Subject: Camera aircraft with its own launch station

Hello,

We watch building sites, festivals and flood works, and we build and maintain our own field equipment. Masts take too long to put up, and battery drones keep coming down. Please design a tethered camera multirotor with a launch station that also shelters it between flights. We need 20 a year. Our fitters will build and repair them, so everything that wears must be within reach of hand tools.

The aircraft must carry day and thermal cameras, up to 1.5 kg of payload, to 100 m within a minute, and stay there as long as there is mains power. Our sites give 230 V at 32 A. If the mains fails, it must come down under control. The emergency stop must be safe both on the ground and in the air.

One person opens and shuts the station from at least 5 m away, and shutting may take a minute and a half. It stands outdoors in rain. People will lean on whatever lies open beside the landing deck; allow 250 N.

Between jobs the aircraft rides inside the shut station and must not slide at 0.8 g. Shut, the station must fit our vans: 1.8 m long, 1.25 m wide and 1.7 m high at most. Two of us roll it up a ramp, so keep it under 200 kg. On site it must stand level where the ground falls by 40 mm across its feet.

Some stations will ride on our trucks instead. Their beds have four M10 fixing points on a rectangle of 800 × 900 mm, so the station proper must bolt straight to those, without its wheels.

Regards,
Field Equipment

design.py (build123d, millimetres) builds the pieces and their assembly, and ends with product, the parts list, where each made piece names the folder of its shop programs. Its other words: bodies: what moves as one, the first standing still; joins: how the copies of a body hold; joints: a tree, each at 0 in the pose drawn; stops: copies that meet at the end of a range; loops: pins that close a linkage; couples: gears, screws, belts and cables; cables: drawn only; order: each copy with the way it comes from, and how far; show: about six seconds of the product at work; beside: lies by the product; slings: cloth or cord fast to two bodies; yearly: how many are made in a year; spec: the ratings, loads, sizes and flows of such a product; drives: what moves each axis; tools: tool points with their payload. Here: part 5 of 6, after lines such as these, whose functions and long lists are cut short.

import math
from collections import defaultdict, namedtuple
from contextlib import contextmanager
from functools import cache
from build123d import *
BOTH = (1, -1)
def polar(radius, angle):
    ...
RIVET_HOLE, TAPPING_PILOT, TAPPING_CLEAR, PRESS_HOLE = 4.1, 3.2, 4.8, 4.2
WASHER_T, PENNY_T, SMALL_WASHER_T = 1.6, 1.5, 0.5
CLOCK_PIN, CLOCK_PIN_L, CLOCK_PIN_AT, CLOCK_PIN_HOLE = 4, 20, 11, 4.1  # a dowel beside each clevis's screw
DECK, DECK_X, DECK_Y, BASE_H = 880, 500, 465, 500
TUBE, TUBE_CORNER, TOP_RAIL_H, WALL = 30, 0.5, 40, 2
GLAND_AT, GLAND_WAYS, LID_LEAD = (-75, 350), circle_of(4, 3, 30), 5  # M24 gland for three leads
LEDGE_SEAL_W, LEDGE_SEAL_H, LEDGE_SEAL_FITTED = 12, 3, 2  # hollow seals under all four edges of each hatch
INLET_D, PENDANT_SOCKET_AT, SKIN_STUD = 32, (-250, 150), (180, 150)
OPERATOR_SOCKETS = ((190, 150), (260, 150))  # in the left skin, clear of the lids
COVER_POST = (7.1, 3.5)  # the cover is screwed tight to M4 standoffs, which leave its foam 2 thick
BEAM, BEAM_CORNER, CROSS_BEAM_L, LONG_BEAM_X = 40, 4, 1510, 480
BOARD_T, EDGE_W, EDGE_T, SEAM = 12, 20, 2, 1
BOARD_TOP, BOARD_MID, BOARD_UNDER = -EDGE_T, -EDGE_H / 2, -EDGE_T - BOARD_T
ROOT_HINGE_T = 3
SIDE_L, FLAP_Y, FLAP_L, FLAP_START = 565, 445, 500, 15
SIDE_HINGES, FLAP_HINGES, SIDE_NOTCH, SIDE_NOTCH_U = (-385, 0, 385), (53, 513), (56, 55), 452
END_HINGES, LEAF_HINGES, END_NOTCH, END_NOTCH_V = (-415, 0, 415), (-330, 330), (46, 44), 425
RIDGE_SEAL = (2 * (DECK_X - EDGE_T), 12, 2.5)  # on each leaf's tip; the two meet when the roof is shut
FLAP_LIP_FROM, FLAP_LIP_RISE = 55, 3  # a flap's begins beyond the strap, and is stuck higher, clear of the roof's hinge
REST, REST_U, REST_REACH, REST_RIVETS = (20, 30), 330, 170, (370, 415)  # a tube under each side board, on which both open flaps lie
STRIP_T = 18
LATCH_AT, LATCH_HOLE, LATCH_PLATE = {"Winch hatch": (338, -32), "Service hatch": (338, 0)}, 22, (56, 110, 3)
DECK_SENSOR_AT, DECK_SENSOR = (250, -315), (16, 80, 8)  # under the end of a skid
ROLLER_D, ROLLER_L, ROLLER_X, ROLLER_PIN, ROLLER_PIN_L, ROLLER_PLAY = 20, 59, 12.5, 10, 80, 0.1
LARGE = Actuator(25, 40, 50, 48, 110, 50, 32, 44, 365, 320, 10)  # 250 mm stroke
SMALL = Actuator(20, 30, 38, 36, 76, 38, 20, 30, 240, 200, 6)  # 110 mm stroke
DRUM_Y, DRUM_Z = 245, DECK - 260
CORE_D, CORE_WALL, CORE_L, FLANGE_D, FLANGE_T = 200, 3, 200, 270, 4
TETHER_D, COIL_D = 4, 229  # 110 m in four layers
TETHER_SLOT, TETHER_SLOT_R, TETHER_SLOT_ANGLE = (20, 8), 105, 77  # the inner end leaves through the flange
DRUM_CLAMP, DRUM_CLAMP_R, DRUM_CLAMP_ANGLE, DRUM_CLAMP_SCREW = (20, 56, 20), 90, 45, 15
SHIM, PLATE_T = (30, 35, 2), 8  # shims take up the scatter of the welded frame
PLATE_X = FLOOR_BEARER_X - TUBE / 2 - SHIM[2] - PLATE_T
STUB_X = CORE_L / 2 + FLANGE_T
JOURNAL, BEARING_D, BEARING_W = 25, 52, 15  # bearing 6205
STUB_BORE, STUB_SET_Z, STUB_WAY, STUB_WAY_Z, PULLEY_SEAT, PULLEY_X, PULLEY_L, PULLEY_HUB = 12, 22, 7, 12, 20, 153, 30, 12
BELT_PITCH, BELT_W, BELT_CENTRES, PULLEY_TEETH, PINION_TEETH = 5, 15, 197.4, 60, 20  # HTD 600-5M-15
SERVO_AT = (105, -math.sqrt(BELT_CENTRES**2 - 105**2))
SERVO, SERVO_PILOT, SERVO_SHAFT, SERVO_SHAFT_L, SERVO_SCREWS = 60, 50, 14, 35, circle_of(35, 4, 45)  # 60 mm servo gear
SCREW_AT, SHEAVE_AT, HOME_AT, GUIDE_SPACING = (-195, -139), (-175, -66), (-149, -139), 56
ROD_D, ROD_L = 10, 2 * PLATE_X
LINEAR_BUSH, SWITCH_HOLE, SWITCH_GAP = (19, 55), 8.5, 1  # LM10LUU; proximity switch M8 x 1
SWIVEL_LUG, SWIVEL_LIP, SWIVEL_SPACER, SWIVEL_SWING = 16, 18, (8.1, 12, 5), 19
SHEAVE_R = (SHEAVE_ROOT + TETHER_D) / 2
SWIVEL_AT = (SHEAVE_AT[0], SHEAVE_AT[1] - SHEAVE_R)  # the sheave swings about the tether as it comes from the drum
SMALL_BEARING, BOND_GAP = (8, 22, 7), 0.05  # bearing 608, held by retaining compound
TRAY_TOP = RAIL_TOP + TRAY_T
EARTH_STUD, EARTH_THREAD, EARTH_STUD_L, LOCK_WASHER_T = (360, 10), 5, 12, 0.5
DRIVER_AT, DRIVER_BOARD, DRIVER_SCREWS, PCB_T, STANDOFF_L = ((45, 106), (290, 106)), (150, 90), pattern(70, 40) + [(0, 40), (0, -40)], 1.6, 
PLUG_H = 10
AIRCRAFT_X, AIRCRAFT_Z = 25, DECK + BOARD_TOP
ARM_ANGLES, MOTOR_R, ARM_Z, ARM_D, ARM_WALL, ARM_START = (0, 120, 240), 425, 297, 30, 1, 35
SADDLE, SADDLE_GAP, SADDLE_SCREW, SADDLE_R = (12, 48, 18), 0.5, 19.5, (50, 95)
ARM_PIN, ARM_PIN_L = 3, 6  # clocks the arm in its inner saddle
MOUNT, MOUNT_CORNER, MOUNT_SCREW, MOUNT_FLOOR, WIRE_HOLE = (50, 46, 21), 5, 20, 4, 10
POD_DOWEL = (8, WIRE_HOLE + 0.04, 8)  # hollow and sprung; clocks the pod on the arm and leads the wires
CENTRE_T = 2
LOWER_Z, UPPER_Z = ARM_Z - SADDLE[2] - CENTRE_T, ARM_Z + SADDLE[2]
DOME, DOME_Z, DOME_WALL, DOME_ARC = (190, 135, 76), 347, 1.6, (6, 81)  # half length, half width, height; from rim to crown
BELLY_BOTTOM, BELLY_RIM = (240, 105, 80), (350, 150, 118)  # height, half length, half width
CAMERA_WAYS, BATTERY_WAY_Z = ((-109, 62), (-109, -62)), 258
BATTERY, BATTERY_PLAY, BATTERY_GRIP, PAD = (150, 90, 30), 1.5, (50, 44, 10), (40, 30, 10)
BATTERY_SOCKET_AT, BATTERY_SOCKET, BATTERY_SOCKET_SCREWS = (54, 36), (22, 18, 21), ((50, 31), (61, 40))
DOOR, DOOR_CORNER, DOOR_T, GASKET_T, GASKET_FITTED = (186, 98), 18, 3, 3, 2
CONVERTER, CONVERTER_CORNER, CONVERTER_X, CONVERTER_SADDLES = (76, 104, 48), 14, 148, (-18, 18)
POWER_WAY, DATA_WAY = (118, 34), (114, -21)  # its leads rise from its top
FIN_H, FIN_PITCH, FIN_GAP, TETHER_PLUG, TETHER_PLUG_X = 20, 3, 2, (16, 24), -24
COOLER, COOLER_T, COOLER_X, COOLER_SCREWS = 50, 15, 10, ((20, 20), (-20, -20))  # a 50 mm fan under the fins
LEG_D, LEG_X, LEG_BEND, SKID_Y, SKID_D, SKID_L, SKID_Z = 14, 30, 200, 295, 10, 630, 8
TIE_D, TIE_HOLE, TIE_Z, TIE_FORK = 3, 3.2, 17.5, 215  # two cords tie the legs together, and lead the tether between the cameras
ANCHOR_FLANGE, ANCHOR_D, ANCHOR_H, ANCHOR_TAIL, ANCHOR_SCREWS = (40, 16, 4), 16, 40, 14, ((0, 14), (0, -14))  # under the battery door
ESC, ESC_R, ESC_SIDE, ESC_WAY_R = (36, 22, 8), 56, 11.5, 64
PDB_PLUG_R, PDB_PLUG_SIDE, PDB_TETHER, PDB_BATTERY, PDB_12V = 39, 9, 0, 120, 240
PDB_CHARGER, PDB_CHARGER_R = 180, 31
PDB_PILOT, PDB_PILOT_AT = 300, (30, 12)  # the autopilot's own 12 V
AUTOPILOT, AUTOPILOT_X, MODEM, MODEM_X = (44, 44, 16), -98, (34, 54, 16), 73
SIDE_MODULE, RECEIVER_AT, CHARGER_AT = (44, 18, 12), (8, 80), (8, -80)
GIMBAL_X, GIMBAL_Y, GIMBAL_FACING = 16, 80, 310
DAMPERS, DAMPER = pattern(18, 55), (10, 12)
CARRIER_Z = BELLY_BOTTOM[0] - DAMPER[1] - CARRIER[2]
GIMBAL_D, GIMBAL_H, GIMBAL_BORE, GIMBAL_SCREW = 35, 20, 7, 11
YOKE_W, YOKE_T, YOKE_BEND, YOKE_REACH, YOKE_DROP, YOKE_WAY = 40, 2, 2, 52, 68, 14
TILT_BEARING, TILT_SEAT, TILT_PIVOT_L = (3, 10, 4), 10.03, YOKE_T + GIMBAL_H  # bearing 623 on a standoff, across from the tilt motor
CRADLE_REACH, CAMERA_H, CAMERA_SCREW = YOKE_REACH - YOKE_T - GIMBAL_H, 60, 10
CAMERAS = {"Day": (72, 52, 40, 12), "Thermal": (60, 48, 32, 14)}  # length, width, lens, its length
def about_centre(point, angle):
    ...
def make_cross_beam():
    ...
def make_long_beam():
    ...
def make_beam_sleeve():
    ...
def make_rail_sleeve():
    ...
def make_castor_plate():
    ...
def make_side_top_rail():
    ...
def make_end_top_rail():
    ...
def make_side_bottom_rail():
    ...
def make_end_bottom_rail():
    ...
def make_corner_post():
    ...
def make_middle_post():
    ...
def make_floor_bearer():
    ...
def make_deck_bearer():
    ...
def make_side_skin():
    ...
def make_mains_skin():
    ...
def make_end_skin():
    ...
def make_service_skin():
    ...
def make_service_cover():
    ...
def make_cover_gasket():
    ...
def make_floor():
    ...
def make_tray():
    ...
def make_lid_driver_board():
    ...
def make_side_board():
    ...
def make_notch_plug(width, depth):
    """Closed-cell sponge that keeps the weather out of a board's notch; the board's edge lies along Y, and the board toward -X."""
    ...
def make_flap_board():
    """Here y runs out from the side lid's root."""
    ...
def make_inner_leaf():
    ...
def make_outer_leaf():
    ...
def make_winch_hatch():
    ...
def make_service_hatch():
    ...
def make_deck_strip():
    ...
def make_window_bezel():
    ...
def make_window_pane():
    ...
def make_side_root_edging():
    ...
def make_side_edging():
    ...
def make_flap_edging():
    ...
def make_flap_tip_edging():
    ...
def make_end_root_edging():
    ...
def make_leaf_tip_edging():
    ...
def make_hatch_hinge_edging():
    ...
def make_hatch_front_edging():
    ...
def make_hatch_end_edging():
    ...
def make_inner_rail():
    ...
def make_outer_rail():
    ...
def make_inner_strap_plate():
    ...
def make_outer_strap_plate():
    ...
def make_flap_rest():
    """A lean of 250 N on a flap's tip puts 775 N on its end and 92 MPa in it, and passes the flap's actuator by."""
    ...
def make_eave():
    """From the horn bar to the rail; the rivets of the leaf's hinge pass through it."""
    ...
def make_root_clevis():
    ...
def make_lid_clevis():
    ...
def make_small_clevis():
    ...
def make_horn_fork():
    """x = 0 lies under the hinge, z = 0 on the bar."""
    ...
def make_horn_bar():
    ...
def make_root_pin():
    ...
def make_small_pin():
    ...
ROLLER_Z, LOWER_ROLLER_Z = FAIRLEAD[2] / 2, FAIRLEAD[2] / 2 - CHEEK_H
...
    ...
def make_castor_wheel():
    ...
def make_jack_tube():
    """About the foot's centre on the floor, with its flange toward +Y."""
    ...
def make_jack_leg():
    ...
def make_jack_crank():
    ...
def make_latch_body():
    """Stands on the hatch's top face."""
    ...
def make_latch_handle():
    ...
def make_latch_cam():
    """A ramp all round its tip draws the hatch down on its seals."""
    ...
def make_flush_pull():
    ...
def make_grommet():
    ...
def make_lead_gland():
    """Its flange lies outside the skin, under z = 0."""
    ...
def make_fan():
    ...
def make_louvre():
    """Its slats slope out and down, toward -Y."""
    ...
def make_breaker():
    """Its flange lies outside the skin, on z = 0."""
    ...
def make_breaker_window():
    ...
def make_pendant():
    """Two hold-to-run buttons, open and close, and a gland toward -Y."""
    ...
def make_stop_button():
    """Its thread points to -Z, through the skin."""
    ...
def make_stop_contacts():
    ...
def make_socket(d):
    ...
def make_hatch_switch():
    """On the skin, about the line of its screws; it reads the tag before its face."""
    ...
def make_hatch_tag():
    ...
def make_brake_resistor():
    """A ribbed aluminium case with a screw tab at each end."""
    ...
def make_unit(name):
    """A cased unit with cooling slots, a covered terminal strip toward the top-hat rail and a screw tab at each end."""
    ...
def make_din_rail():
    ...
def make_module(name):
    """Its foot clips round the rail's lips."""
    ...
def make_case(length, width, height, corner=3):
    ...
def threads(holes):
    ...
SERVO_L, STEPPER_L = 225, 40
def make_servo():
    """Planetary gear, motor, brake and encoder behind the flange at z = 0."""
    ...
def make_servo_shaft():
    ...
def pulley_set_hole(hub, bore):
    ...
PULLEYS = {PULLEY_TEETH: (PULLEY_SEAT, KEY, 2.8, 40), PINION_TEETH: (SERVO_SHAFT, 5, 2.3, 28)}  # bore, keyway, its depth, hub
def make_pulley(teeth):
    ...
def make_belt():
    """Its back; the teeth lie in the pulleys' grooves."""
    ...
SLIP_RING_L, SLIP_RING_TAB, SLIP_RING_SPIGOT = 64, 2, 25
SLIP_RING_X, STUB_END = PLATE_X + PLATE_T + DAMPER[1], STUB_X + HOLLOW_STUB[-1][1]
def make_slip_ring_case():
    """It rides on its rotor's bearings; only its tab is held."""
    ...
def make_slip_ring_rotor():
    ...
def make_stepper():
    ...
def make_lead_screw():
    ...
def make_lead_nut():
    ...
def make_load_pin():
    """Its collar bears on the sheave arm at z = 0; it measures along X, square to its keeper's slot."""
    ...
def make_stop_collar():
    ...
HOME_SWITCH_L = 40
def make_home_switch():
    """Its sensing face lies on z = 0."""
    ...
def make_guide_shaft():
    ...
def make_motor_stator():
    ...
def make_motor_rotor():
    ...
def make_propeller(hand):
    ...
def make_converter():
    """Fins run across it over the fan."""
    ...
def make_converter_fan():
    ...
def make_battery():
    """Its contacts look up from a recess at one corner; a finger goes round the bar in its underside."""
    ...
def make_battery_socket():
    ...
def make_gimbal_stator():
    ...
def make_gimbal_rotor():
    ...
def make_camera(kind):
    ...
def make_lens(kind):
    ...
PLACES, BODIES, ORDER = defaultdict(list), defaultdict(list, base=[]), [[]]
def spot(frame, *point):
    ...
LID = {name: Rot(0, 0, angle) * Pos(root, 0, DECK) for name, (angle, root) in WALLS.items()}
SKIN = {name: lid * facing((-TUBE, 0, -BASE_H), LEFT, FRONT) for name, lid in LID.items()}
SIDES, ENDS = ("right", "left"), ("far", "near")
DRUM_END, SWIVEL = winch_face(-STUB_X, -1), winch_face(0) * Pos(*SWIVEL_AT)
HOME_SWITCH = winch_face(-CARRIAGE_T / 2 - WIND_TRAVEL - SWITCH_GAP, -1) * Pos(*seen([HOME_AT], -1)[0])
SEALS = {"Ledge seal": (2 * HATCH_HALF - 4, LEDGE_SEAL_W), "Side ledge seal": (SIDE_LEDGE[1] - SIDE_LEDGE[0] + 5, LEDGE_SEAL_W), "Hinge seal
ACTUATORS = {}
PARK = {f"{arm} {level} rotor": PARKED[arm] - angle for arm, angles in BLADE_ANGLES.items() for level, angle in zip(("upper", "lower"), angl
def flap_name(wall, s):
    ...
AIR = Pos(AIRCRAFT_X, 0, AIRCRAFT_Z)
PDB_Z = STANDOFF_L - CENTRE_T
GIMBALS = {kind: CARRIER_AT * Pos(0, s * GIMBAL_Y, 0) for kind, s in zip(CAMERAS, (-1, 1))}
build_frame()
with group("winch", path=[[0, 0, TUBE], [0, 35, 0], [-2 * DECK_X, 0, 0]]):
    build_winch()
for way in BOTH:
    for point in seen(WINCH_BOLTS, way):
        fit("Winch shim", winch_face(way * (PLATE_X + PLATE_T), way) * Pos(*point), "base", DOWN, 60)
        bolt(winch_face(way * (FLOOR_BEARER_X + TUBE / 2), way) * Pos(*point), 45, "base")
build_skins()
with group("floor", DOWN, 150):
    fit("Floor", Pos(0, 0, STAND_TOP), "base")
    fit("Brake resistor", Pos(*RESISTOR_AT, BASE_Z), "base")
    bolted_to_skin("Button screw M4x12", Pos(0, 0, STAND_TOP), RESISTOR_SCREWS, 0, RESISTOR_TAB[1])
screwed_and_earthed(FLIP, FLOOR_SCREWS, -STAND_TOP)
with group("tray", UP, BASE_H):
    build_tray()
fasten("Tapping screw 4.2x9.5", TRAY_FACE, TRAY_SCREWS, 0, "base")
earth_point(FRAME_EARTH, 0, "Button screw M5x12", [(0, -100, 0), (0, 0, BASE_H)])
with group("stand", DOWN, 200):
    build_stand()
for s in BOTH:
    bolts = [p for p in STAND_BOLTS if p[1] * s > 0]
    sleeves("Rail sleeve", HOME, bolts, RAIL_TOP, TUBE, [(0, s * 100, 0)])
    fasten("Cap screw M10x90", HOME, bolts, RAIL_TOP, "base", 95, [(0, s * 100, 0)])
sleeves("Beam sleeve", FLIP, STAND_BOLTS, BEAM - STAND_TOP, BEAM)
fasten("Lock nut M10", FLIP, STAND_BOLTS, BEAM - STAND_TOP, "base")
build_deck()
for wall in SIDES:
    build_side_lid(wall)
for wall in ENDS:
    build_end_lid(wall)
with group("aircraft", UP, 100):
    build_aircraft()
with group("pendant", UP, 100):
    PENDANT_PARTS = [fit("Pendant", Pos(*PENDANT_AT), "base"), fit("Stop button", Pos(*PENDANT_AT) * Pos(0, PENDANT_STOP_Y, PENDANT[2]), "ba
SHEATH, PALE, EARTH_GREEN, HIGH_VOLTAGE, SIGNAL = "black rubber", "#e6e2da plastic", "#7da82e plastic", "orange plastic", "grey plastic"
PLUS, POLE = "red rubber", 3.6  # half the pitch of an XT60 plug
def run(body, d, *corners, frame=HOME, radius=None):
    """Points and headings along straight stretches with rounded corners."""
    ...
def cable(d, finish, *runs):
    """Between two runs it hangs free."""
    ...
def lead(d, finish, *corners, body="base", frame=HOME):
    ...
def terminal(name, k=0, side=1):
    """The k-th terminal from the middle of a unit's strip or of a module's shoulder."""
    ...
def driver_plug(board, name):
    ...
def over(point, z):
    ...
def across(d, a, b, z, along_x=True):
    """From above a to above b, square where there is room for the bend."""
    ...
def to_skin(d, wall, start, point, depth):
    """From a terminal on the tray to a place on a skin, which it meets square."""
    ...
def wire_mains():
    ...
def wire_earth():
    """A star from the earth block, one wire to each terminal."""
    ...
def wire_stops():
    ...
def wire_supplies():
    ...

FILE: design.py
def wire_winch():
    axle, outside = Pos(0, DRUM_Y, DRUM_Z), -PLATE_X - PLATE_T
    for k, (d, finish) in enumerate(((7, SHEATH), (5, SIGNAL))):
        x, y, z = spot(axle, -10 - 60 * k, SERVO_AT[0] - SERVO / 2 + k, SERVO_AT[1])
        end, window = terminal("Winch drive", -1 - 2 * k), DRUM_Y + 15 * k
        lead(d, finish, (x, y, z), (x, window, z), (end[0], window, z), (end[0], 0, z), (end[0], -80, z + 60), over(end, z + 60), end)
    for d, finish, x, place, end in ((4, SHEATH, outside - STEPPER_L, SCREW_AT, terminal("Stepper driver", 0)), (3, SIGNAL, spot(HOME_SWITCH, 0, 0, HOME_SWITCH_L)[0], HOME_AT, terminal("Station computer", -3))):
        start, clear = spot(axle, x, *place), TRAY_TOP + 145 + 8 * d
        lead(d, finish, start, (x - 40, *start[1:]), *across(d, (x - 40, start[1]), end, clear, False), end)
    start, end = spot(axle, -SLIP_RING_X - SLIP_RING_L, 0, 0), terminal("Tether supply", -1)
    lead(5, HIGH_VOLTAGE, start, (end[0], *start[1:]), over(end, DRUM_Z), end)
    clamp, half, z = DRUM_END * Rot(0, 0, DRUM_CLAMP_ANGLE), DRUM_CLAMP[1] / 2, STUB_WAY_Z
    for s in BOTH:
        lead(1.5, HIGH_VOLTAGE, (s, 0, STUB_END - STUB_X - SLIP_RING_SPIGOT), (s, 0, z), (s, -half - 20, z), (DRUM_CLAMP_R + s, -half - 20, z), (DRUM_CLAMP_R + s, -half, z), body="drum", frame=clamp)
    slot = polar(TETHER_SLOT_R, TETHER_SLOT_ANGLE - DRUM_CLAMP_ANGLE)
    lead(TETHER_D, PALE, (DRUM_CLAMP_R, half, 8), (DRUM_CLAMP_R, half + 12, 8), (slot[0] - 1, slot[1] + 3, -FLANGE_T), body="drum", frame=clamp)
    _, y, z = spot(axle, 0, *SHEAVE_AT)
    tip, end = SMALL_BEARING[2] / 2 + 3, terminal("Station computer", -2)
    cable(2, SIGNAL, run("sheave arm", 2, (tip, y, z), (tip + 10, y, z), (tip + 10, y - 60, z), (tip + 10, y - 70, z + 30)),
          run("base", 2, (tip + 10, y - 220, z + 90), (tip + 10, y - 230, z + 20), over(end, z + 20), end))


TIE_GUIDE = 5 - AIRCRAFT_X  # where the tether passes between the ties


def lay_tether():
    """From the coil, under the sheave, between the rollers and between the leg ties to the anchor under the belly; a slack tail runs on to its plug."""
    y, z = DRUM_Y + SHEAVE_AT[0] - SHEAVE_R, DRUM_Z + SWIVEL_AT[1]
    deck, mouth, tail = DECK - STRIP_T, DOOR_Z - DOOR_T - ANCHOR_H, DOOR_Z - DOOR_T - ANCHOR_TAIL
    x, plug = CONVERTER_X + TETHER_PLUG_X, ARM_Z - SADDLE[2] - CONVERTER[2] - TETHER_PLUG[1]
    cable(TETHER_D, PALE, run("sheave arm", TETHER_D, (0, DRUM_Y, z), (0, y, z), (0, y, z + SHEAVE_R), radius=SHEAVE_R),
          run("base", TETHER_D, (0, 0, deck + LOWER_ROLLER_Z - 10), (0, 0, deck + ROLLER_Z + 5)),
          run("aircraft", TETHER_D, (TIE_GUIDE, 0, TIE_Z + 6), (0, 0, mouth - 20), (0, 0, mouth + 6), frame=AIR))
    lead(TETHER_D, PALE, (ANCHOR_D / 2, 0, tail), (x / 2 - 10, 0, tail), (x / 2 + 20, 0, plug - 22), (x, 0, plug - 22), (x, 0, plug), body="aircraft", frame=AIR)


def tie_legs():
    """Aramid cords, knotted outside the feet and spliced together from fork to fork, but for the tether's way."""
    for s in BOTH:
        half = [(s * LEG_X, SKID_Y + LEG_D / 2), (s * LEG_X, SKID_Y - LEG_D), (s * TIE_D / 2, TIE_FORK)]
        corners = [*half, (TIE_GUIDE + s * (TETHER_D + TIE_D) / 2, 0), *[(x, -y) for x, y in reversed(half)]]
        lead(TIE_D, PALE, *[(*corner, TIE_Z) for corner in corners], body="aircraft", frame=AIR)


def wire_lids():
    """One lead to each actuator: two motor cores, and four for its encoder. The root actuators are on the second and fourth plugs."""
    d = LID_LEAD
    boards = ([("left", 1), ("left", "lid"), ("left", -1), ("far", "lid"), ("far", "leaf")], [("near", "leaf"), ("near", "lid"), ("right", -1), ("right", "lid"), ("right", 1)])
    for board, leads in enumerate(boards):
        for plug, (wall, what) in enumerate(leads):
            lid, body = LID[wall], f"{wall} lid"
            name = flap_name(wall, what) if what in BOTH else f"{wall} {what}"
            hole = Vector(GLAND_AT) + Vector(GLAND_WAYS[{"lid": 2, -1: 0}.get(what, 1)])
            inside = to_skin(d, wall, driver_plug(board, plug), (hole.X, hole.Y), 15)[:-1]
            v, w, case = -hole.X, hole.Y - BASE_H, ACTUATORS[name]
            if what == "lid":
                motor = LARGE.lug + LARGE.gear + LARGE.motor_l
                cable(d, SHEATH, run("base", d, *inside, spot(lid, -15, v, w)), run(f"{name} actuator", d, (motor + 30, LARGE.offset, 0), (motor, LARGE.offset, 0), frame=case))
                continue
            side, hang, under = -1 if what == -1 else 1, -60, BOARD_UNDER - EDGE_T - d
            rise = [(5, v, w), (5, v, hang), (5, v + 30, hang) if side > 0 else (5, -60, hang)]
            gland = SMALL.lug + SMALL.gear + SMALL.motor_l / 2, SMALL.offset + SMALL.motor / 2
            place = (lid.inverse() * case * Pos(*gland)).position
            low = BOARD_UNDER - REST[1] - d
            past_rest = [(u, side * 250, w) for u, w in ((REST_U - 90, under), (REST_U - 30, low), (REST_U + 30, low))]
            along = [(70, side * 250, under), *([(place.X, 250, under), (place.X, 180, under)] if what == "leaf" else past_rest)]
            cable(d, SHEATH, run("base", d, *inside, *[spot(lid, *p) for p in rise]), run(body, d, *along, frame=lid),
                  run(f"{name} actuator", d, (gland[0], gland[1] + 20, 0), (*gland, 0), frame=case))


def lay_operator_leads():
    """Network leads for the flight and camera stations: from the computer to the left skin, and from its sockets along the ground."""
    d = 4
    for k, point in enumerate(OPERATOR_SOCKETS):
        start, end, (x, y, z) = terminal("Station computer", k - 0.5), spot(SKIN["left"], *point, 28), spot(SKIN["left"], *point, 8)
        lead(d, SIGNAL, start, over(start, z), (start[0], y, z), end)
        lead(d, PALE, (x, y, z), (x - 180, y, z), (x - 180, y, d / 2), (-1300, y, d / 2), (-1900, y + 300 * k - 150, d / 2))


def pdb_plug(angle, side=0, radius=PDB_PLUG_R):
    return (*about_centre((radius, side), angle), UPPER_Z + CENTRE_T + PDB_Z + PCB_T + PLUG_H)

def wire_aircraft():
    def air(d, finish, *corners):
        lead(d, finish, *corners, body="aircraft", frame=AIR)

    deck, high, converter = UPPER_Z + CENTRE_T, DOME_Z + 4, ARM_Z - SADDLE[2]
    socket = BATTERY_SOCKET_AT[1] + BATTERY_SOCKET[1] / 2
    for k, (pair, pole, finish) in enumerate(((-1, -1, SHEATH), (-1, 1, PLUS), (1, -1, PLUS), (1, 1, SHEATH))):
        plug, way = pdb_plug(PDB_TETHER, pair * PDB_PLUG_SIDE + pole * POLE), (POWER_WAY[0], pair * POWER_WAY[1] + pole * POLE)
        air(5, finish, (*way, converter), (*way, high + 6), over(plug, high + 6), plug)
        plug, x, y = pdb_plug(PDB_BATTERY, pair * PDB_PLUG_SIDE + pole * POLE), 61 - 5 * k, 85 + 2.5 * k
        air(4, finish, (x, socket, BATTERY_WAY_Z + 3), (x, y, BATTERY_WAY_Z + 3), (x, y, high + 10), over(plug, high + 10), plug)
    air(3, SIGNAL, (*DATA_WAY, converter), (*DATA_WAY, deck + 8), (MODEM_X + MODEM[0] / 2, DATA_WAY[1], deck + 8))
    x, under = CONVERTER_X + COOLER_X - COOLER / 2 + 4, converter - CONVERTER[2]
    air(1.5, SHEATH, (x, COOLER / 2, under - COOLER_T / 2), (x, COOLER / 2 + 10, under - COOLER_T / 2), (x, COOLER / 2 + 10, under))
    pilot_top, modem_top, plug = deck + AUTOPILOT[2], deck + MODEM[2], pdb_plug(PDB_12V)
    for start, end, z in ((pdb_plug(PDB_12V, -2.5), (AUTOPILOT_X + 20, -15, pilot_top), high + 6), (pdb_plug(PDB_12V, 2.5), (MODEM_X, -18, modem_top), high + 6),
                          (pdb_plug(PDB_PILOT, *PDB_PILOT_AT[::-1]), (AUTOPILOT_X + 20, -19, pilot_top), high + 16)):
        air(2, SHEATH, start, over(start, z), over(end, z), end)
    air(2, SIGNAL, (MODEM_X, 10, modem_top), (MODEM_X, 10, high + 16), (AUTOPILOT_X + 20, 15, high + 16), (AUTOPILOT_X + 20, 15, pilot_top))
    (x, y), (length, _, height) = RECEIVER_AT, SIDE_MODULE
    for d, start, end in ((1.5, (x - 12, y, deck + height), (AUTOPILOT_X + 20, 19, pilot_top)), (3, pdb_plug(PDB_CHARGER, 0, PDB_CHARGER_R), (*CHARGER_AT, deck + height))):
        air(d, SIGNAL if d < 2 else SHEATH, start, over(start, high + 12), over(end, high + 12), end)
    for rise, end in ((48, (x + 12, y, deck + height)), (56, (CHARGER_AT[0] + 12, CHARGER_AT[1], deck + height))):
        air(1.5, SIGNAL, (rise, socket, BATTERY_WAY_Z + 10), (rise, 93, BATTERY_WAY_Z + 10), (rise, 93, high + 2), over(end, high + 2), end)
    # The stop receiver's aerial stands in a loop beside the dome
    air(2, PALE, (x - length / 2, y + 4, deck + 6), (-55, y + 4, deck + 6), (-55, y + 4, DOME_Z + 9), (-55, 119, DOME_Z + 9), (-55, 119, DOME_Z - 10), (-62, 148, DOME_Z - 10),
        (-80, 150, DOME_Z + 28), (-70, 150, DOME_Z + 54), (-48, 150, DOME_Z + 48), (-46, 150, DOME_Z + 15))
    back = AUTOPILOT_X - AUTOPILOT[0] / 2
    air(1.5, SIGNAL, (back + 4, 0, pilot_top + 6), (back - 8, 0, pilot_top + 6), (back - 8, 0, deck + 6), (back, 0, deck + 6))
    controller = LOWER_Z + CENTRE_T + ESC[2]
    for n, angle in enumerate(ARM_ANGLES):
        for s in BOTH:
            way, plug = about_centre((ESC_WAY_R + 1, s * ESC_SIDE), angle + 60), pdb_plug(angle + 60, s * PDB_PLUG_SIDE)
            air(3, SHEATH, (*way, controller), (*way, high), over(plug, high), plug)
            way, end = about_centre((ESC_WAY_R - 3, s * ESC_SIDE), angle + 60), (AUTOPILOT_X + 20, 8 * (1 - n) + 2 * s, pilot_top)
            air(1.5, SIGNAL, (*way, controller), (*way, high + 10), over(end, high + 10), end)
            inner = ESC_R - ESC[0] / 2
            knee, z = ESC_SIDE / math.sin(math.radians(60)), ARM_Z - 2.5 * s
            for d, finish, y in ((5, SHEATH, 1.4 * s), (1.5, SIGNAL, -2.5 * s)):
                start = about_centre((inner, y - s * ESC_SIDE), 60 * s)
                lead(d, finish, (*start, controller - ESC[2] / 2), (knee, y, z), (MOTOR_R, y, z), (MOTOR_R, y, ARM_Z + s * MOUNT[2]), body="aircraft", frame=AIR * Rot(0, 0, angle))
    for kind, s in zip(CAMERAS, (-1, 1)):
        pan, tilt = f"{kind.lower()} pan", f"{kind.lower()} tilt"
        top, (x, y) = GIMBALS[kind] * Rot(0, 0, GIMBAL_FACING), (CAMERA_WAYS[0][0], s * CAMERA_WAYS[0][1])
        low, way, axis = BELLY_BOTTOM[0] - 4, -GIMBAL_H - YOKE_WAY, -GIMBAL_H - YOKE_DROP
        for d, dx, start, reach in ((2, 1.2, (MODEM_X, s * MODEM[1] / 2, deck + 14), 0), (1.5, -1.5, (AUTOPILOT_X, s * AUTOPILOT[1] / 2, deck + 6), 1)):
            bypass = [(MODEM_X, s * 88, deck + 14), (-70, s * 88, deck + 14)] if reach == 0 else [(AUTOPILOT_X, s * 40, deck + 6)]
            down = run("aircraft", d, start, *bypass, (x + dx, y, start[2]), (x + dx, y, low), (GIMBAL_X + dx, s * GIMBAL_Y, low), (GIMBAL_X + dx, s * GIMBAL_Y, CARRIER_Z), frame=AIR)
            dx *= math.cos(math.radians(GIMBAL_FACING)) / abs(math.cos(math.radians(GIMBAL_FACING)))
            turning = run(pan, d, (dx, 0, -GIMBAL_H), (dx, 0, way), (dx, -YOKE_REACH - 9, way), (dx, -YOKE_REACH - 9, axis), (dx, -YOKE_REACH + 2 + 4 * reach, axis), frame=top)
            cable(d, SIGNAL, down, turning, *([] if reach else [run(tilt, d, (0, -CRADLE_REACH, axis), (0, -CAMERAS[kind][1] / 2, axis), frame=top)]))
        air(1.5, SIGNAL, (AUTOPILOT_X + 8, s * AUTOPILOT[1] / 2, deck + 6), (AUTOPILOT_X + 8, s * 44, deck + 6), (x, y + s * 3, deck + 6), (x, y + s * 3, CARRIER_Z - 4),
            (GIMBAL_X - GIMBAL_D / 2, s * GIMBAL_Y, CARRIER_Z - 4))


wire_mains()
wire_earth()
wire_stops()
wire_supplies()
wire_winch()
lay_tether()
tie_legs()
wire_lids()
lay_operator_leads()
wire_aircraft()


SECTION, SHEET, BAR, STEEL, STAINLESS = "aluminium 6063-T6", "aluminium 5052-H32", "aluminium 6061-T6", "mild steel S235", "stainless steel"
BRIGHT, ANODISED, WHITE, BLACK = "aluminium", "black anodised aluminium", "white plastic", "black plastic"
BLACK_PAINT, LID_PAINT, DECK_PAINT = "#18181a paint", "#403e4c paint", "#382a2e paint"
HINGE, BLACK_HINGE = "butt hinge 60 x 40, stainless", "butt hinge 60 x 40, stainless, black"
ROOT_HINGE = "heavy butt hinge 60 x 40 x 3, stainless"
ROOT_ACTUATOR = "linear actuator 24 V 80 W, 2500 N, 250 mm, 12 mm/s, self-locking, with bushed eyes, Hall encoder, limit switches and hand winding, IP65"
FOLD_ACTUATOR = "linear actuator 24 V 40 W, 750 N, 110 mm, 17 mm/s, self-locking, with bushed eyes, Hall encoder, limit switches and hand winding, IP65"
LATCH, JACK = "quarter-turn cam latch with key lock in its wing handle", "lead screw levelling jack 48 mm, 300 kg"
CASTOR = "swivel castor 200 x 50, 200 kg, with a pedal that brakes wheel and swivel"
BREAKER_UNIT = "two-pole breaker with residual current trip 230 V 32 A, in a flush housing IP65 with hinged window"
SERVO_UNIT = "servo motor 48 V 400 W, 3000 rpm, with 5:1 planetary gearbox, spring brake and absolute encoder"
STEPPER_UNIT, SLIP_RING = "NEMA 17 stepper motor 24 V 1.5 A with lead screw Tr8 x 4 and nut", "slip ring, two ways, 1000 V 10 A, IP65, with torque tab"
MOTOR = "brushless outrunner motor 48 V 1100 W, 240 rpm/V, with absolute shaft encoder and two drive pins"
GIMBAL_MOTOR = "hollow-shaft gimbal motor 12 V 5 W with encoder and driver"
DAY_CAMERA, THERMAL_CAMERA = "day zoom camera 12 V 4 W", "thermal camera 640 x 512, 12 V 2 W"
LIP_SEAL = "self-adhesive hollow sponge EPDM P-seal, foot 14, bulb 10, 15 N a metre"
BLIND_RIVET = "stainless A2 with A2 mandrel, 3.5 kN in tension, 2.7 kN in shear"


def made(name, material, finish):
    return {"folder": name.lower().replace(" ", "_"), "material": material, "finish": finish}


def bought(name, material, finish, grams, **more):
    return {"bought": name, "material": material, "finish": finish, "grams": grams, **more}


def pulley_thread(teeth):
    bore, _, _, hub = PULLEYS[teeth]
    return threads([pulley_set_hole(hub, bore)])


def moves(names, value):
    return dict.fromkeys(names, value)


SIDE_LIDS, END_LIDS, LEAVES = [f"{w} lid" for w in SIDES], [f"{w} lid" for w in ENDS], [f"{w} leaf" for w in ENDS]
FLAPS = [flap_name(wall, s) for wall in SIDES for s in BOTH]


def spin(turns, parked=False):
    return {rotor: (1 if "upper" in rotor else -1) * 360 * turns + parked * angle for rotor, angle in PARK.items()}


if __name__ == "__main__":
    assembly = Compound(children=[
        *[place * make_side_bottom_rail() for place in PLACES["Side bottom rail"]],  # Side bottom rail
        *[place * make_end_bottom_rail() for place in PLACES["End bottom rail"]],  # End bottom rail
        *[place * make_side_top_rail() for place in PLACES["Side top rail"]],  # Side top rail
        *[place * make_end_top_rail() for place in PLACES["End top rail"]],  # End top rail
        *[place * make_corner_post() for place in PLACES["Corner post"]],  # Corner post
        *[place * make_middle_post() for place in PLACES["Middle post"]],  # Middle post
        *[place * make_floor_bearer() for place in PLACES["Floor bearer"]],  # Floor bearer
        *[place * make_deck_bearer() for place in PLACES["Deck bearer"]],  # Deck bearer
        *[place * make_side_skin() for place in PLACES["Side skin"]],  # Side skin
        *[place * make_end_skin() for place in PLACES["End skin"]],  # End skin
        *[place * make_floor() for place in PLACES["Floor"]],  # Floor
        *[place * make_tray() for place in PLACES["Tray"]],  # Tray
        *[place * make_cross_beam() for place in PLACES["Cross beam"]],  # Cross beam
        *[place * make_long_beam() for place in PLACES["Long beam"]],  # Long beam
        *[place * make_castor_plate() for place in PLACES["Castor plate"]],  # Castor plate
        *[place * make_beam_sleeve() for place in PLACES["Beam sleeve"]],  # Beam sleeve
        *[place * make_rail_sleeve() for place in PLACES["Rail sleeve"]],  # Rail sleeve
        *[place * make_side_board() for place in PLACES["Side board"]],  # Side board
        *[place * make_flap_board() for place in PLACES["Flap board"]],  # Flap board
        *[place * make_inner_leaf() for place in PLACES["Inner leaf"]],  # Inner leaf
        *[place * make_outer_leaf() for place in PLACES["Outer leaf"]],  # Outer leaf
        *[place * make_winch_hatch() for place in PLACES["Winch hatch"]],  # Winch hatch
        *[place * make_service_hatch() for place in PLACES["Service hatch"]],  # Service hatch
        *[place * make_deck_strip() for place in PLACES["Deck strip"]],  # Deck strip
        *[place * make_side_root_edging() for place in PLACES["Side root edging"]],  # Side root edging
        *[place * make_side_edging() for place in PLACES["Side edging"]],  # Side edging
        *[place * make_flap_edging() for place in PLACES["Flap edging"]],  # Flap edging
        *[place * make_flap_tip_edging() for place in PLACES["Flap tip edging"]],  # Flap tip edging
        *[place * make_end_root_edging() for place in PLACES["End root edging"]],  # End root edging
        *[place * make_leaf_tip_edging() for place in PLACES["Leaf tip edging"]],  # Leaf tip edging
        *[place * make_hatch_hinge_edging() for place in PLACES["Hatch hinge edging"]],  # Hatch hinge edging
        *[place * make_hatch_front_edging() for place in PLACES["Hatch front edging"]],  # Hatch front edging
        *[place * make_hatch_end_edging() for place in PLACES["Hatch end edging"]],  # Hatch end edging
        *[place * make_inner_rail() for place in PLACES["Inner rail"]],  # Inner rail
        *[place * make_outer_rail() for place in PLACES["Outer rail"]],  # Outer rail
        *[place * make_inner_strap_plate() for place in PLACES["Inner strap plate"]],  # Inner strap plate
        *[place * make_outer_strap_plate() for place in PLACES["Outer strap plate"]],  # Outer strap plate
        *[place * make_window_bezel() for place in PLACES["Window bezel"]],  # Window bezel
        *[place * make_window_pane() for place in PLACES["Window pane"]],  # Window pane
        *[place * make_root_clevis() for place in PLACES["Root clevis"]],  # Root clevis
        *[place * make_small_clevis() for place in PLACES["Small clevis"]],  # Small clevis
        *[place * make_horn_fork() for place in PLACES["Horn fork"]],  # Horn fork
        *[place * make_fairlead() for place in PLACES["Fairlead"]],  # Fairlead
        *[place * make_horn_bar() for place in PLACES["Horn bar"]],  # Horn bar
        *[place * make_root_pin() for place in PLACES["Root pin"]],  # Root pin
        *[place * make_small_pin() for place in PLACES["Small pin"]],  # Small pin
        *[place * make_winch_rod() for place in PLACES["Winch rod"]],  # Winch rod
        *[place * make_roller() for place in PLACES["Roller"]],  # Roller
        *[place * make_carriage() for place in PLACES["Carriage"]],  # Carriage
        *[place * make_winch_plate() for place in PLACES["Winch plate"]],  # Winch plate
        *[place * make_drum_core() for place in PLACES["Drum core"]],  # Drum core
        *[place * make_drum_flange() for place in PLACES["Drum flange"]],  # Drum flange
        *[place * make_drum_spacer() for place in PLACES["Drum spacer"]],  # Drum spacer
        *[place * make_bearing_housing() for place in PLACES["Bearing housing"]],  # Bearing housing
        *[place * make_sheave() for place in PLACES["Sheave"]],  # Sheave
        *[place * make_drive_stub() for place in PLACES["Drive stub"]],  # Drive stub
        *[place * make_hollow_stub() for place in PLACES["Hollow stub"]],  # Hollow stub
        *[place * make_lid_driver_board() for place in PLACES["Lid driver board"]],  # Lid driver board
        *[place * make_power_board() for place in PLACES["Power board"]],  # Power board
        *[place * make_lower_plate() for place in PLACES["Lower plate"]],  # Lower plate
        *[place * make_upper_plate() for place in PLACES["Upper plate"]],  # Upper plate
        *[place * make_saddle() for place in PLACES["Saddle"]],  # Saddle
        *[place * make_motor_mount() for place in PLACES["Motor mount"]],  # Motor mount
        *[place * make_leg_block() for place in PLACES["Leg block"]],  # Leg block
        *[place * make_gimbal_carrier() for place in PLACES["Gimbal carrier"]],  # Gimbal carrier
        *[place * make_arm() for place in PLACES["Arm"]],  # Arm
        *[place * make_skid() for place in PLACES["Skid"]],  # Skid
        *[place * make_leg() for place in PLACES["Leg"]],  # Leg
        *[place * make_leg_foot() for place in PLACES["Leg foot"]],  # Leg foot
        *[place * make_belly_post() for place in PLACES["Belly post"]],  # Belly post
        *[place * make_dome_post() for place in PLACES["Dome post"]],  # Dome post
        *[place * make_dome_washer() for place in PLACES["Dome washer"]],  # Dome washer
        *[place * make_gimbal_yoke() for place in PLACES["Gimbal yoke"]],  # Gimbal yoke
        *[place * make_camera_cradle() for place in PLACES["Camera cradle"]],  # Camera cradle
        *[place * make_dome() for place in PLACES["Dome"]],  # Dome
        *[place * make_belly() for place in PLACES["Belly"]],  # Belly
        *[place * make_tail_pod(1) for place in PLACES["Far tail pod"]],  # Far tail pod
        *[place * make_tail_pod(-1) for place in PLACES["Near tail pod"]],  # Near tail pod
        *[place * make_notch_plug(*SIDE_NOTCH) for place in PLACES["Side notch plug"]],  # Side notch plug
        *[place * make_notch_plug(*END_NOTCH[::-1]) for place in PLACES["End notch plug"]],  # End notch plug
        *[place * make_belt_guard() for place in PLACES["Belt guard"]],  # Belt guard
        *[place * make_battery_door() for place in PLACES["Battery door"]],  # Battery door
        *[place * make_door_gasket() for place in PLACES["Door gasket"]],  # Door gasket
        *[place * make_mains_skin() for place in PLACES["Mains skin"]],  # Mains skin
        *[place * make_lid_clevis() for place in PLACES["Lid clevis"]],  # Lid clevis
        *[place * make_sheave_arm() for place in PLACES["Sheave arm"]],  # Sheave arm
        *[place * make_keeper_plate() for place in PLACES["Keeper plate"]],  # Keeper plate
        *[place * make_service_skin() for place in PLACES["Service skin"]],  # Service skin
        *[place * make_service_cover() for place in PLACES["Service cover"]],  # Service cover
        *[place * make_cover_gasket() for place in PLACES["Cover gasket"]],  # Cover gasket
        *[place * make_flap_rest() for place in PLACES["Flap rest"]],  # Flap rest
        *[place * make_eave() for place in PLACES["Eave"]],  # Eave
        *[place * make_hinge_half(-1) for place in PLACES["Hinge leaf"]],  # Hinge leaf
        *[place * make_hinge_half(1) for place in PLACES["Hinge wing"]],  # Hinge wing
        *[place * make_hinge_half(-1, ROOT_HINGE_T) for place in PLACES["Root hinge leaf"]],  # Root hinge leaf
        *[place * make_hinge_half(1, ROOT_HINGE_T) for place in PLACES["Root hinge wing"]],  # Root hinge wing
        *[place * make_hinge_half(-1) for place in PLACES["Black hinge leaf"]],  # Black hinge leaf
        *[place * make_hinge_half(1) for place in PLACES["Black hinge wing"]],  # Black hinge wing
        *[place * make_strap() for place in PLACES["Strap"]],  # Strap
        *[place * make_seam_seal() for place in PLACES["Seam seal"]],  # Seam seal
        *[place * make_actuator_case(LARGE) for place in PLACES["Root actuator"]],  # Root actuator
        *[place * make_actuator_rod(LARGE) for place in PLACES["Root actuator rod"]],  # Root actuator rod
        *[place * make_actuator_case(SMALL) for place in PLACES["Fold actuator"]],  # Fold actuator
        *[place * make_actuator_rod(SMALL) for place in PLACES["Fold actuator rod"]],  # Fold actuator rod
        *[place * make_latch_body() for place in PLACES["Latch body"]],  # Latch body
        *[place * make_latch_handle() for place in PLACES["Latch handle"]],  # Latch handle
        *[place * make_latch_cam() for place in PLACES["Latch cam"]],  # Latch cam
        *[place * make_nut(LATCH_HOLE, LATCH_HOLE + 6, 3) for place in PLACES["Latch nut"]],  # Latch nut
        *[place * make_flush_pull() for place in PLACES["Flush pull"]],  # Flush pull
        *[place * make_tube_plug(BEAM, BEAM, BEAM_CORNER) for place in PLACES["Beam plug"]],  # Beam plug
        *[place * make_tube_plug(*REST, TUBE_CORNER) for place in PLACES["Rest plug"]],  # Rest plug
        *[place * make_castor_top() for place in PLACES["Castor top"]],  # Castor top
        *[place * make_castor_fork() for place in PLACES["Castor fork"]],  # Castor fork
        *[place * make_castor_wheel() for place in PLACES["Castor wheel"]],  # Castor wheel
        *[place * make_jack_tube() for place in PLACES["Jack tube"]],  # Jack tube
        *[place * make_jack_leg() for place in PLACES["Jack leg"]],  # Jack leg
        *[place * make_jack_crank() for place in PLACES["Jack crank"]],  # Jack crank
        *[place * make_grommet() for place in PLACES["Grommet"]],  # Grommet
        *[place * make_cable_bush() for place in PLACES["Cable bush"]],  # Cable bush
        *[place * make_lead_gland() for place in PLACES["Lead gland"]],  # Lead gland
        *[place * make_sponge_seal(*SEALS["Ledge seal"], LEDGE_SEAL_H) for place in PLACES["Ledge seal"]],  # Ledge seal
        *[place * make_sponge_seal(*SEALS["Side ledge seal"], LEDGE_SEAL_H) for place in PLACES["Side ledge seal"]],  # Side ledge seal
        *[place * make_sponge_seal(*SEALS["Hinge seal"], LEDGE_SEAL_H) for place in PLACES["Hinge seal"]],  # Hinge seal
        *[place * make_sponge_seal(*RIDGE_SEAL) for place in PLACES["Ridge seal"]],  # Ridge seal
        *[place * make_lip_seal(2 * (FLAP_Y - SEAM)) for place in PLACES["Side lip seal"]],  # Side lip seal
        *[place * make_lip_seal(FLAP_L - FLAP_LIP_FROM) for place in PLACES["Flap lip seal"]],  # Flap lip seal
        *[place * make_fan() for place in PLACES["Fan"]],  # Fan
        *[place * make_louvre() for place in PLACES["Louvre"]],  # Louvre
        *[place * make_stop_button() for place in PLACES["Stop button"]],  # Stop button
        *[place * make_stop_contacts() for place in PLACES["Stop contacts"]],  # Stop contacts
        *[place * make_socket(INLET_D) for place in PLACES["Mains inlet"]],  # Mains inlet
        *[place * make_socket(24) for place in PLACES["Network socket"]],  # Network socket
        *[place * make_socket(24) for place in PLACES["Pendant socket"]],  # Pendant socket
        *[place * make_pendant() for place in PLACES["Pendant"]],  # Pendant
        *[place * make_case(*DECK_SENSOR) for place in PLACES["Deck sensor"]],  # Deck sensor
        *[place * make_hatch_switch() for place in PLACES["Hatch switch"]],  # Hatch switch
        *[place * make_hatch_tag() for place in PLACES["Hatch tag"]],  # Hatch tag
        *[place * make_nut(24, 30, 5) for place in PLACES["Socket nut"]],  # Socket nut
        *[place * make_nut(INLET_D, INLET_D + 6, 5) for place in PLACES["Inlet nut"]],  # Inlet nut
        *[place * make_unit("Tether supply") for place in PLACES["Tether supply"]],  # Tether supply
        *[place * make_unit("Winch supply") for place in PLACES["Winch supply"]],  # Winch supply
        *[place * make_unit("Control supply") for place in PLACES["Control supply"]],  # Control supply
        *[place * make_unit("Winch drive") for place in PLACES["Winch drive"]],  # Winch drive
        *[place * make_unit("Station computer") for place in PLACES["Station computer"]],  # Station computer
        *[place * make_din_rail() for place in PLACES["DIN rail"]],  # DIN rail
        *[place * make_breaker() for place in PLACES["Breaker"]],  # Breaker
        *[place * make_breaker_window() for place in PLACES["Breaker window"]],  # Breaker window
        *[place * make_module("Stop transmitter") for place in PLACES["Stop transmitter"]],  # Stop transmitter
        *[place * make_module("Contactor") for place in PLACES["Contactor"]],  # Contactor
        *[place * make_module("Insulation monitor") for place in PLACES["Insulation monitor"]],  # Insulation monitor
        *[place * make_module("Safety relay") for place in PLACES["Safety relay"]],  # Safety relay
        *[place * make_module("Stepper driver") for place in PLACES["Stepper driver"]],  # Stepper driver
        *[place * make_module("Terminal block") for place in PLACES["Terminal block"]],  # Terminal block
        *[place * make_module("Brake chopper") for place in PLACES["Brake chopper"]],  # Brake chopper
        *[place * make_module("Earth block") for place in PLACES["Earth block"]],  # Earth block
        *[place * make_brake_resistor() for place in PLACES["Brake resistor"]],  # Brake resistor
        *[place * make_servo() for place in PLACES["Winch servo"]],  # Winch servo
        *[place * make_servo_shaft() for place in PLACES["Winch servo shaft"]],  # Winch servo shaft
        *[place * make_pulley(PULLEY_TEETH) for place in PLACES["Drum pulley"]],  # Drum pulley
        *[place * make_pulley(PINION_TEETH) for place in PLACES["Servo pulley"]],  # Servo pulley
        *[place * make_belt() for place in PLACES["Belt"]],  # Belt
        *[place * make_key() for place in PLACES["Key"]],  # Key
        *[place * make_ring(CORE_D, COIL_D, CORE_L) for place in PLACES["Tether coil"]],  # Tether coil
        *[place * make_drum_clamp() for place in PLACES["Drum clamp"]],  # Drum clamp
        *[place * make_slip_ring_case() for place in PLACES["Slip ring"]],  # Slip ring
        *[place * make_slip_ring_rotor() for place in PLACES["Slip ring rotor"]],  # Slip ring rotor
        *[place * make_stepper() for place in PLACES["Stepper"]],  # Stepper
        *[place * make_lead_screw() for place in PLACES["Lead screw"]],  # Lead screw
        *[place * make_lead_nut() for place in PLACES["Lead nut"]],  # Lead nut
        *[place * make_guide_shaft() for place in PLACES["Guide shaft"]],  # Guide shaft
        *[place * make_ring(ROD_D + 0.02, *LINEAR_BUSH) for place in PLACES["Linear bushing"]],  # Linear bushing
        *[place * make_ring(*SWIVEL_SPACER) for place in PLACES["Swivel spacer"]],  # Swivel spacer
        *[place * make_shim() for place in PLACES["Winch shim"]],  # Winch shim
        *[place * make_stop_collar() for place in PLACES["Stop collar"]],  # Stop collar
        *[place * make_load_pin() for place in PLACES["Load pin"]],  # Load pin
        *[place * make_home_switch() for place in PLACES["Home switch"]],  # Home switch
        *[place * make_motor_stator() for place in PLACES["Motor stator"]],  # Motor stator
        *[place * make_motor_rotor() for place in PLACES["Motor rotor"]],  # Motor rotor
        *[place * make_propeller(1) for place in PLACES["Upper propeller"]],  # Upper propeller
        *[place * make_propeller(-1) for place in PLACES["Lower propeller"]],  # Lower propeller
        *[place * make_arm_plug() for place in PLACES["Arm plug"]],  # Arm plug
        *[place * make_case(*ESC) for place in PLACES["Speed controller"]],  # Speed controller
        *[place * make_battery() for place in PLACES["Battery"]],  # Battery
        *[place * make_battery_socket() for place in PLACES["Battery socket"]],  # Battery socket
        *[place * make_case(*PAD) for place in PLACES["Battery pad"]],  # Battery pad
        *[place * make_case(*SIDE_MODULE) for place in PLACES["Charger"]],  # Charger
        *[place * make_case(*SIDE_MODULE) for place in PLACES["Stop receiver"]],  # Stop receiver
        *[place * make_case(*AUTOPILOT) for place in PLACES["Autopilot"]],  # Autopilot
        *[place * make_case(*MODEM) for place in PLACES["Air modem"]],  # Air modem
        *[place * make_case(36, 36, 12) for place in PLACES["Satellite antenna"]],  # Satellite antenna
        *[place * make_converter() for place in PLACES["Converter"]],  # Converter
        *[place * make_converter_fan() for place in PLACES["Converter fan"]],  # Converter fan
        *[place * make_tether_anchor() for place in PLACES["Tether anchor"]],  # Tether anchor
        *[place * make_tether_plug() for place in PLACES["Tether plug"]],  # Tether plug
        *[place * make_ring(*POD_DOWEL) for place in PLACES["Pod dowel"]],  # Pod dowel
        *[place * make_ring(3, DAMPER[0], DAMPER[1]) for place in PLACES["Damper"]],  # Damper
        *[place * make_gimbal_stator() for place in PLACES["Gimbal stator"]],  # Gimbal stator
        *[place * make_gimbal_rotor() for place in PLACES["Gimbal rotor"]],  # Gimbal rotor
        *[place * make_camera("Day") for place in PLACES["Day camera"]],  # Day camera
        *[place * make_lens("Day") for place in PLACES["Day lens"]],  # Day lens
        *[place * make_camera("Thermal") for place in PLACES["Thermal camera"]],  # Thermal camera
        *[place * make_lens("Thermal") for place in PLACES["Thermal lens"]],  # Thermal lens
        *[place * make_ring(JOURNAL, 33.6, BEARING_W) for place in PLACES["Drum bearing inner ring"]],  # Drum bearing inner ring
        *[place * make_ring(33.7, BEARING_D, BEARING_W) for place in PLACES["Drum bearing outer ring"]],  # Drum bearing outer ring
        *[place * make_ring(SMALL_BEARING[0], 12.5, SMALL_BEARING[2]) for place in PLACES["Small bearing inner ring"]],  # Small bearing inner ring
        *[place * make_ring(12.6, *SMALL_BEARING[1:]) for place in PLACES["Small bearing outer ring"]],  # Small bearing outer ring

        *[place * make_ring(TILT_BEARING[0], 5.2, TILT_BEARING[2]) for place in PLACES["Tilt bearing inner ring"]],  # Tilt bearing inner ring
        *[place * make_ring(5.3, *TILT_BEARING[1:]) for place in PLACES["Tilt bearing outer ring"]],  # Tilt bearing outer ring
        *[place * make_ring(3, PRESS_HOLE, TILT_PIVOT_L) for place in PLACES["Tilt pivot"]],  # Tilt pivot
        *[place * make_cap_screw(3, 8) for place in PLACES["Cap screw M3x8"]],  # Cap screw M3x8
        *[place * make_cap_screw(3, 12) for place in PLACES["Cap screw M3x12"]],  # Cap screw M3x12
        *[place * make_cap_screw(3, 30) for place in PLACES["Cap screw M3x30"]],  # Cap screw M3x30
        *[place * make_cap_screw(3, 45) for place in PLACES["Cap screw M3x45"]],  # Cap screw M3x45
        *[place * make_cap_screw(5, 12) for place in PLACES["Cap screw M5x12"]],  # Cap screw M5x12
        *[place * make_cap_screw(5, 16) for place in PLACES["Cap screw M5x16"]],  # Cap screw M5x16
        *[place * make_cap_screw(6, 16) for place in PLACES["Cap screw M6x16"]],  # Cap screw M6x16
        *[place * make_cap_screw(8, 12) for place in PLACES["Cap screw M8x12"]],  # Cap screw M8x12
        *[place * make_cap_screw(10, 60) for place in PLACES["Cap screw M10x60"]],  # Cap screw M10x60
        *[place * make_cap_screw(10, 90) for place in PLACES["Cap screw M10x90"]],  # Cap screw M10x90
        *[place * make_button_screw(3, 6) for place in PLACES["Button screw M3x6"]],  # Button screw M3x6
        *[place * make_button_screw(3, 8) for place in PLACES["Button screw M3x8"]],  # Button screw M3x8
        *[place * make_button_screw(3, 20) for place in PLACES["Button screw M3x20"]],  # Button screw M3x20
        *[place * make_button_screw(4, 6) for place in PLACES["Button screw M4x6"]],  # Button screw M4x6
        *[place * make_button_screw(4, 12) for place in PLACES["Button screw M4x12"]],  # Button screw M4x12
        *[place * make_button_screw(4, 25) for place in PLACES["Button screw M4x25"]],  # Button screw M4x25
        *[place * make_button_screw(4, 30) for place in PLACES["Button screw M4x30"]],  # Button screw M4x30
        *[place * make_button_screw(4, 35) for place in PLACES["Button screw M4x35"]],  # Button screw M4x35
        *[place * make_button_screw(5, 8) for place in PLACES["Button screw M5x8"]],  # Button screw M5x8
        *[place * make_button_screw(5, 12) for place in PLACES["Button screw M5x12"]],  # Button screw M5x12
        *[place * make_button_screw(5, 16) for place in PLACES["Button screw M5x16"]],  # Button screw M5x16
        *[place * make_button_screw(8, 20) for place in PLACES["Button screw M8x20"]],  # Button screw M8x20
        *[place * make_button_screw(8, 25) for place in PLACES["Button screw M8x25"]],  # Button screw M8x25
        *[place * make_button_screw(8, 35) for place in PLACES["Button screw M8x35"]],  # Button screw M8x35
        *[place * make_button_screw(8, 45) for place in PLACES["Button screw M8x45"]],  # Button screw M8x45
        *[place * make_button_screw(8, 40) for place in PLACES["Black button screw M8x40"]],  # Black button screw M8x40
        *[place * make_ring(8.4, 30, PENNY_T) for place in PLACES["Penny washer M8"]],  # Penny washer M8
        *[place * make_ring(5.3, 10, 1) for place in PLACES["Washer M5"]],  # Washer M5
        *[place * make_ring(3.2, 7, SMALL_WASHER_T) for place in PLACES["Washer M3"]],  # Washer M3
        *[place * make_sunk_screw(16) for place in PLACES["Sunk screw M6x16"]],  # Sunk screw M6x16
        *[place * make_set_screw(8) for place in PLACES["Set screw M5x8"]],  # Set screw M5x8
        *[place * make_tapping_screw(9.5) for place in PLACES["Tapping screw 4.2x9.5"]],  # Tapping screw 4.2x9.5
        *[place * make_tapping_screw(32) for place in PLACES["Tapping screw 4.2x32"]],  # Tapping screw 4.2x32
        *[place * make_blind_rivet(5) for place in PLACES["Blind rivet 4x10"]],  # Blind rivet 4x10
        *[place * make_rivet(14) for place in PLACES["Rivet 4x14"]],  # Rivet 4x14
        *[place * make_rivet(17) for place in PLACES["Rivet 4x17"]],  # Rivet 4x17
        *[place * make_rivet(18) for place in PLACES["Rivet 4x18"]],  # Rivet 4x18
        *[place * make_rivet(19) for place in PLACES["Rivet 4x19"]],  # Rivet 4x19
        *[place * make_blind_rivet(22) for place in PLACES["Blind rivet 4x30"]],  # Blind rivet 4x30
        *[place * make_rivet(14) for place in PLACES["Black rivet 4x14"]],  # Black rivet 4x14
        *[place * make_rivet(15.5) for place in PLACES["Black rivet 4x15.5"]],  # Black rivet 4x15.5
        *[place * make_blind_rivet(14, 12) for place in PLACES["Wide blind rivet 4x18"]],  # Wide blind rivet 4x18
        *[place * make_ring(8.4, 16, WASHER_T) for place in PLACES["Washer M8"]],  # Washer M8
        *[place * make_lock_nut(10) for place in PLACES["Lock nut M10"]],  # Lock nut M10
        *[place * make_lock_nut(6) for place in PLACES["Propeller nut"]],  # Propeller nut
        *[place * make_clinch_nut(3) for place in PLACES["Clinch nut M3"]],  # Clinch nut M3
        *[place * make_clinch_nut(4) for place in PLACES["Clinch nut M4"]],  # Clinch nut M4
        *[place * make_ring(3, PRESS_HOLE, STANDOFF_L) for place in PLACES["Standoff"]],  # Standoff
        *[place * make_ring(4, *COVER_POST) for place in PLACES["Cover standoff"]],  # Cover standoff
        *[place * make_clip(6) for place in PLACES["E-clip 5"]],  # E-clip 5
        *[place * make_clip(8) for place in PLACES["E-clip 6"]],  # E-clip 6
        *[place * make_clip(10) for place in PLACES["E-clip 8"]],  # E-clip 8
        *[place * make_earth_stud() for place in PLACES["Earth stud"]],  # Earth stud
        *[place * make_lock_nut(5) for place in PLACES["Lock nut M5"]],  # Lock nut M5
        *[place * make_rivet_nut() for place in PLACES["Rivet nut M5"]],  # Rivet nut M5
        *[place * make_nut(8, 13, 4) for place in PLACES["Switch nut"]],  # Switch nut
        *[place * make_lock_nut(4) for place in PLACES["Lock nut M4"]],  # Lock nut M4
        *[place * make_ring(4.3, 8, LOCK_WASHER_T) for place in PLACES["Toothed washer M4"]],  # Toothed washer M4
        *[place * make_ring(5.3, 10, LOCK_WASHER_T) for place in PLACES["Toothed washer M5"]],  # Toothed washer M5
        *[place * make_earth_lug() for place in PLACES["Earth lug"]],  # Earth lug
        *[place * make_dowel(ROLLER_PIN, ROLLER_PIN_L) for place in PLACES["Dowel"]],  # Dowel
        *[place * make_dowel(CLOCK_PIN, CLOCK_PIN_L) for place in PLACES["Clevis dowel"]],  # Clevis dowel
        *[place * make_dowel(ARM_PIN, ARM_PIN_L) for place in PLACES["Arm dowel"]],  # Arm dowel
        *[place * make_magnet() for place in PLACES["Skid magnet"]],  # Skid magnet
        *[place * make_skid_cap() for place in PLACES["Skid cap"]],  # Skid cap
    ])

product = {
    "name": "Tepegoz tethered surveillance multirotor with launch station",
    "yearly": 20,
    "pieces": {
        "Side bottom rail": made("Side bottom rail", SECTION, BRIGHT),
        "End bottom rail": made("End bottom rail", SECTION, BRIGHT),
        "Side top rail": made("Side top rail", SECTION, BRIGHT),
        "End top rail": made("End top rail", SECTION, BRIGHT),
        "Corner post": made("Corner post", SECTION, BRIGHT),
        "Middle post": made("Middle post", SECTION, BRIGHT),
        "Floor bearer": made("Floor bearer", SECTION, BRIGHT),
        "Deck bearer": made("Deck bearer", SECTION, BRIGHT),
        "Side skin": made("Side skin", SHEET, BLACK_PAINT),
        "End skin": made("End skin", SHEET, BLACK_PAINT),
        "Floor": made("Floor", SHEET, BLACK_PAINT),
        "Tray": made("Tray", SHEET, BRIGHT),
        "Cross beam": made("Cross beam", STEEL, BLACK_PAINT),
        "Long beam": made("Long beam", STEEL, BLACK_PAINT),
        "Castor plate": made("Castor plate", STEEL, BLACK_PAINT),
        "Beam sleeve": made("Beam sleeve", "stainless steel 304", STAINLESS),
        "Rail sleeve": made("Rail sleeve", "stainless steel 304", STAINLESS),
        "Side board": made("Side board", "plywood", LID_PAINT),
        "Flap board": made("Flap board", "plywood", LID_PAINT),
        "Inner leaf": made("Inner leaf", "plywood", LID_PAINT),
        "Outer leaf": made("Outer leaf", "plywood", LID_PAINT),
        "Winch hatch": made("Winch hatch", "plywood", DECK_PAINT),
        "Service hatch": made("Service hatch", "plywood", DECK_PAINT),
        "Deck strip": made("Deck strip", "plywood", DECK_PAINT),
        "Side root edging": made("Side root edging", SECTION, BRIGHT),
        "Side edging": made("Side edging", SECTION, BRIGHT),
        "Flap edging": made("Flap edging", SECTION, BRIGHT),
        "Flap tip edging": made("Flap tip edging", SECTION, BRIGHT),
        "End root edging": made("End root edging", SECTION, BRIGHT),
        "Leaf tip edging": made("Leaf tip edging", SECTION, BRIGHT),
        "Hatch hinge edging": made("Hatch hinge edging", SECTION, BRIGHT),
        "Hatch front edging": made("Hatch front edging", SECTION, BRIGHT),
        "Hatch end edging": made("Hatch end edging", SECTION, BRIGHT),
        "Inner rail": made("Inner rail", SECTION, BRIGHT),
        "Outer rail": made("Outer rail", SECTION, BRIGHT),
        "Inner strap plate": made("Inner strap plate", SHEET, BRIGHT),
        "Outer strap plate": made("Outer strap plate", SHEET, BRIGHT),
        "Window bezel": made("Window bezel", SHEET, BRIGHT),
        "Window pane": made("Window pane", "PC", "clear"),
        "Root clevis": made("Root clevis", BAR, BRIGHT),
        "Small clevis": made("Small clevis", BAR, BRIGHT),
        "Horn fork": made("Horn fork", BAR, BRIGHT),
        "Fairlead": made("Fairlead", BAR, BRIGHT),
        "Horn bar": made("Horn bar", "alloy steel 42CrMo4", "zinc steel"),
        "Root pin": made("Root pin", "stainless steel 303", STAINLESS),
        "Small pin": made("Small pin", "stainless steel 303", STAINLESS),
        "Winch rod": made("Winch rod", "stainless steel 303", STAINLESS),
        "Roller": made("Roller", "acetal (POM)", WHITE),
        "Carriage": made("Carriage", BAR, BRIGHT),
        "Winch plate": made("Winch plate", BAR, BRIGHT),
        "Drum core": made("Drum core", BAR, BRIGHT),
        "Drum flange": made("Drum flange", BAR, BRIGHT),
        "Drum spacer": made("Drum spacer", BAR, BRIGHT),
        "Bearing housing": made("Bearing housing", BAR, BRIGHT),
        "Sheave": made("Sheave", BAR, BRIGHT),
        "Drive stub": made("Drive stub", "steel C45", "zinc steel"),
        "Hollow stub": made("Hollow stub", "steel C45", "zinc steel"),
        "Lid driver board": made("Lid driver board", "FR4", "green plastic"),
        "Power board": made("Power board", "FR4", "green plastic"),
        "Lower plate": made("Lower plate", BAR, ANODISED),
        "Upper plate": made("Upper plate", BAR, ANODISED),
        "Saddle": made("Saddle", BAR, ANODISED),
        "Motor mount": made("Motor mount", BAR, ANODISED),
        "Leg block": made("Leg block", BAR, ANODISED),
        "Gimbal carrier": made("Gimbal carrier", BAR, ANODISED),
        "Arm": made("Arm", SECTION, BRIGHT),
        "Skid": made("Skid", SECTION, BRIGHT),
        "Leg": made("Leg", SECTION, BRIGHT),
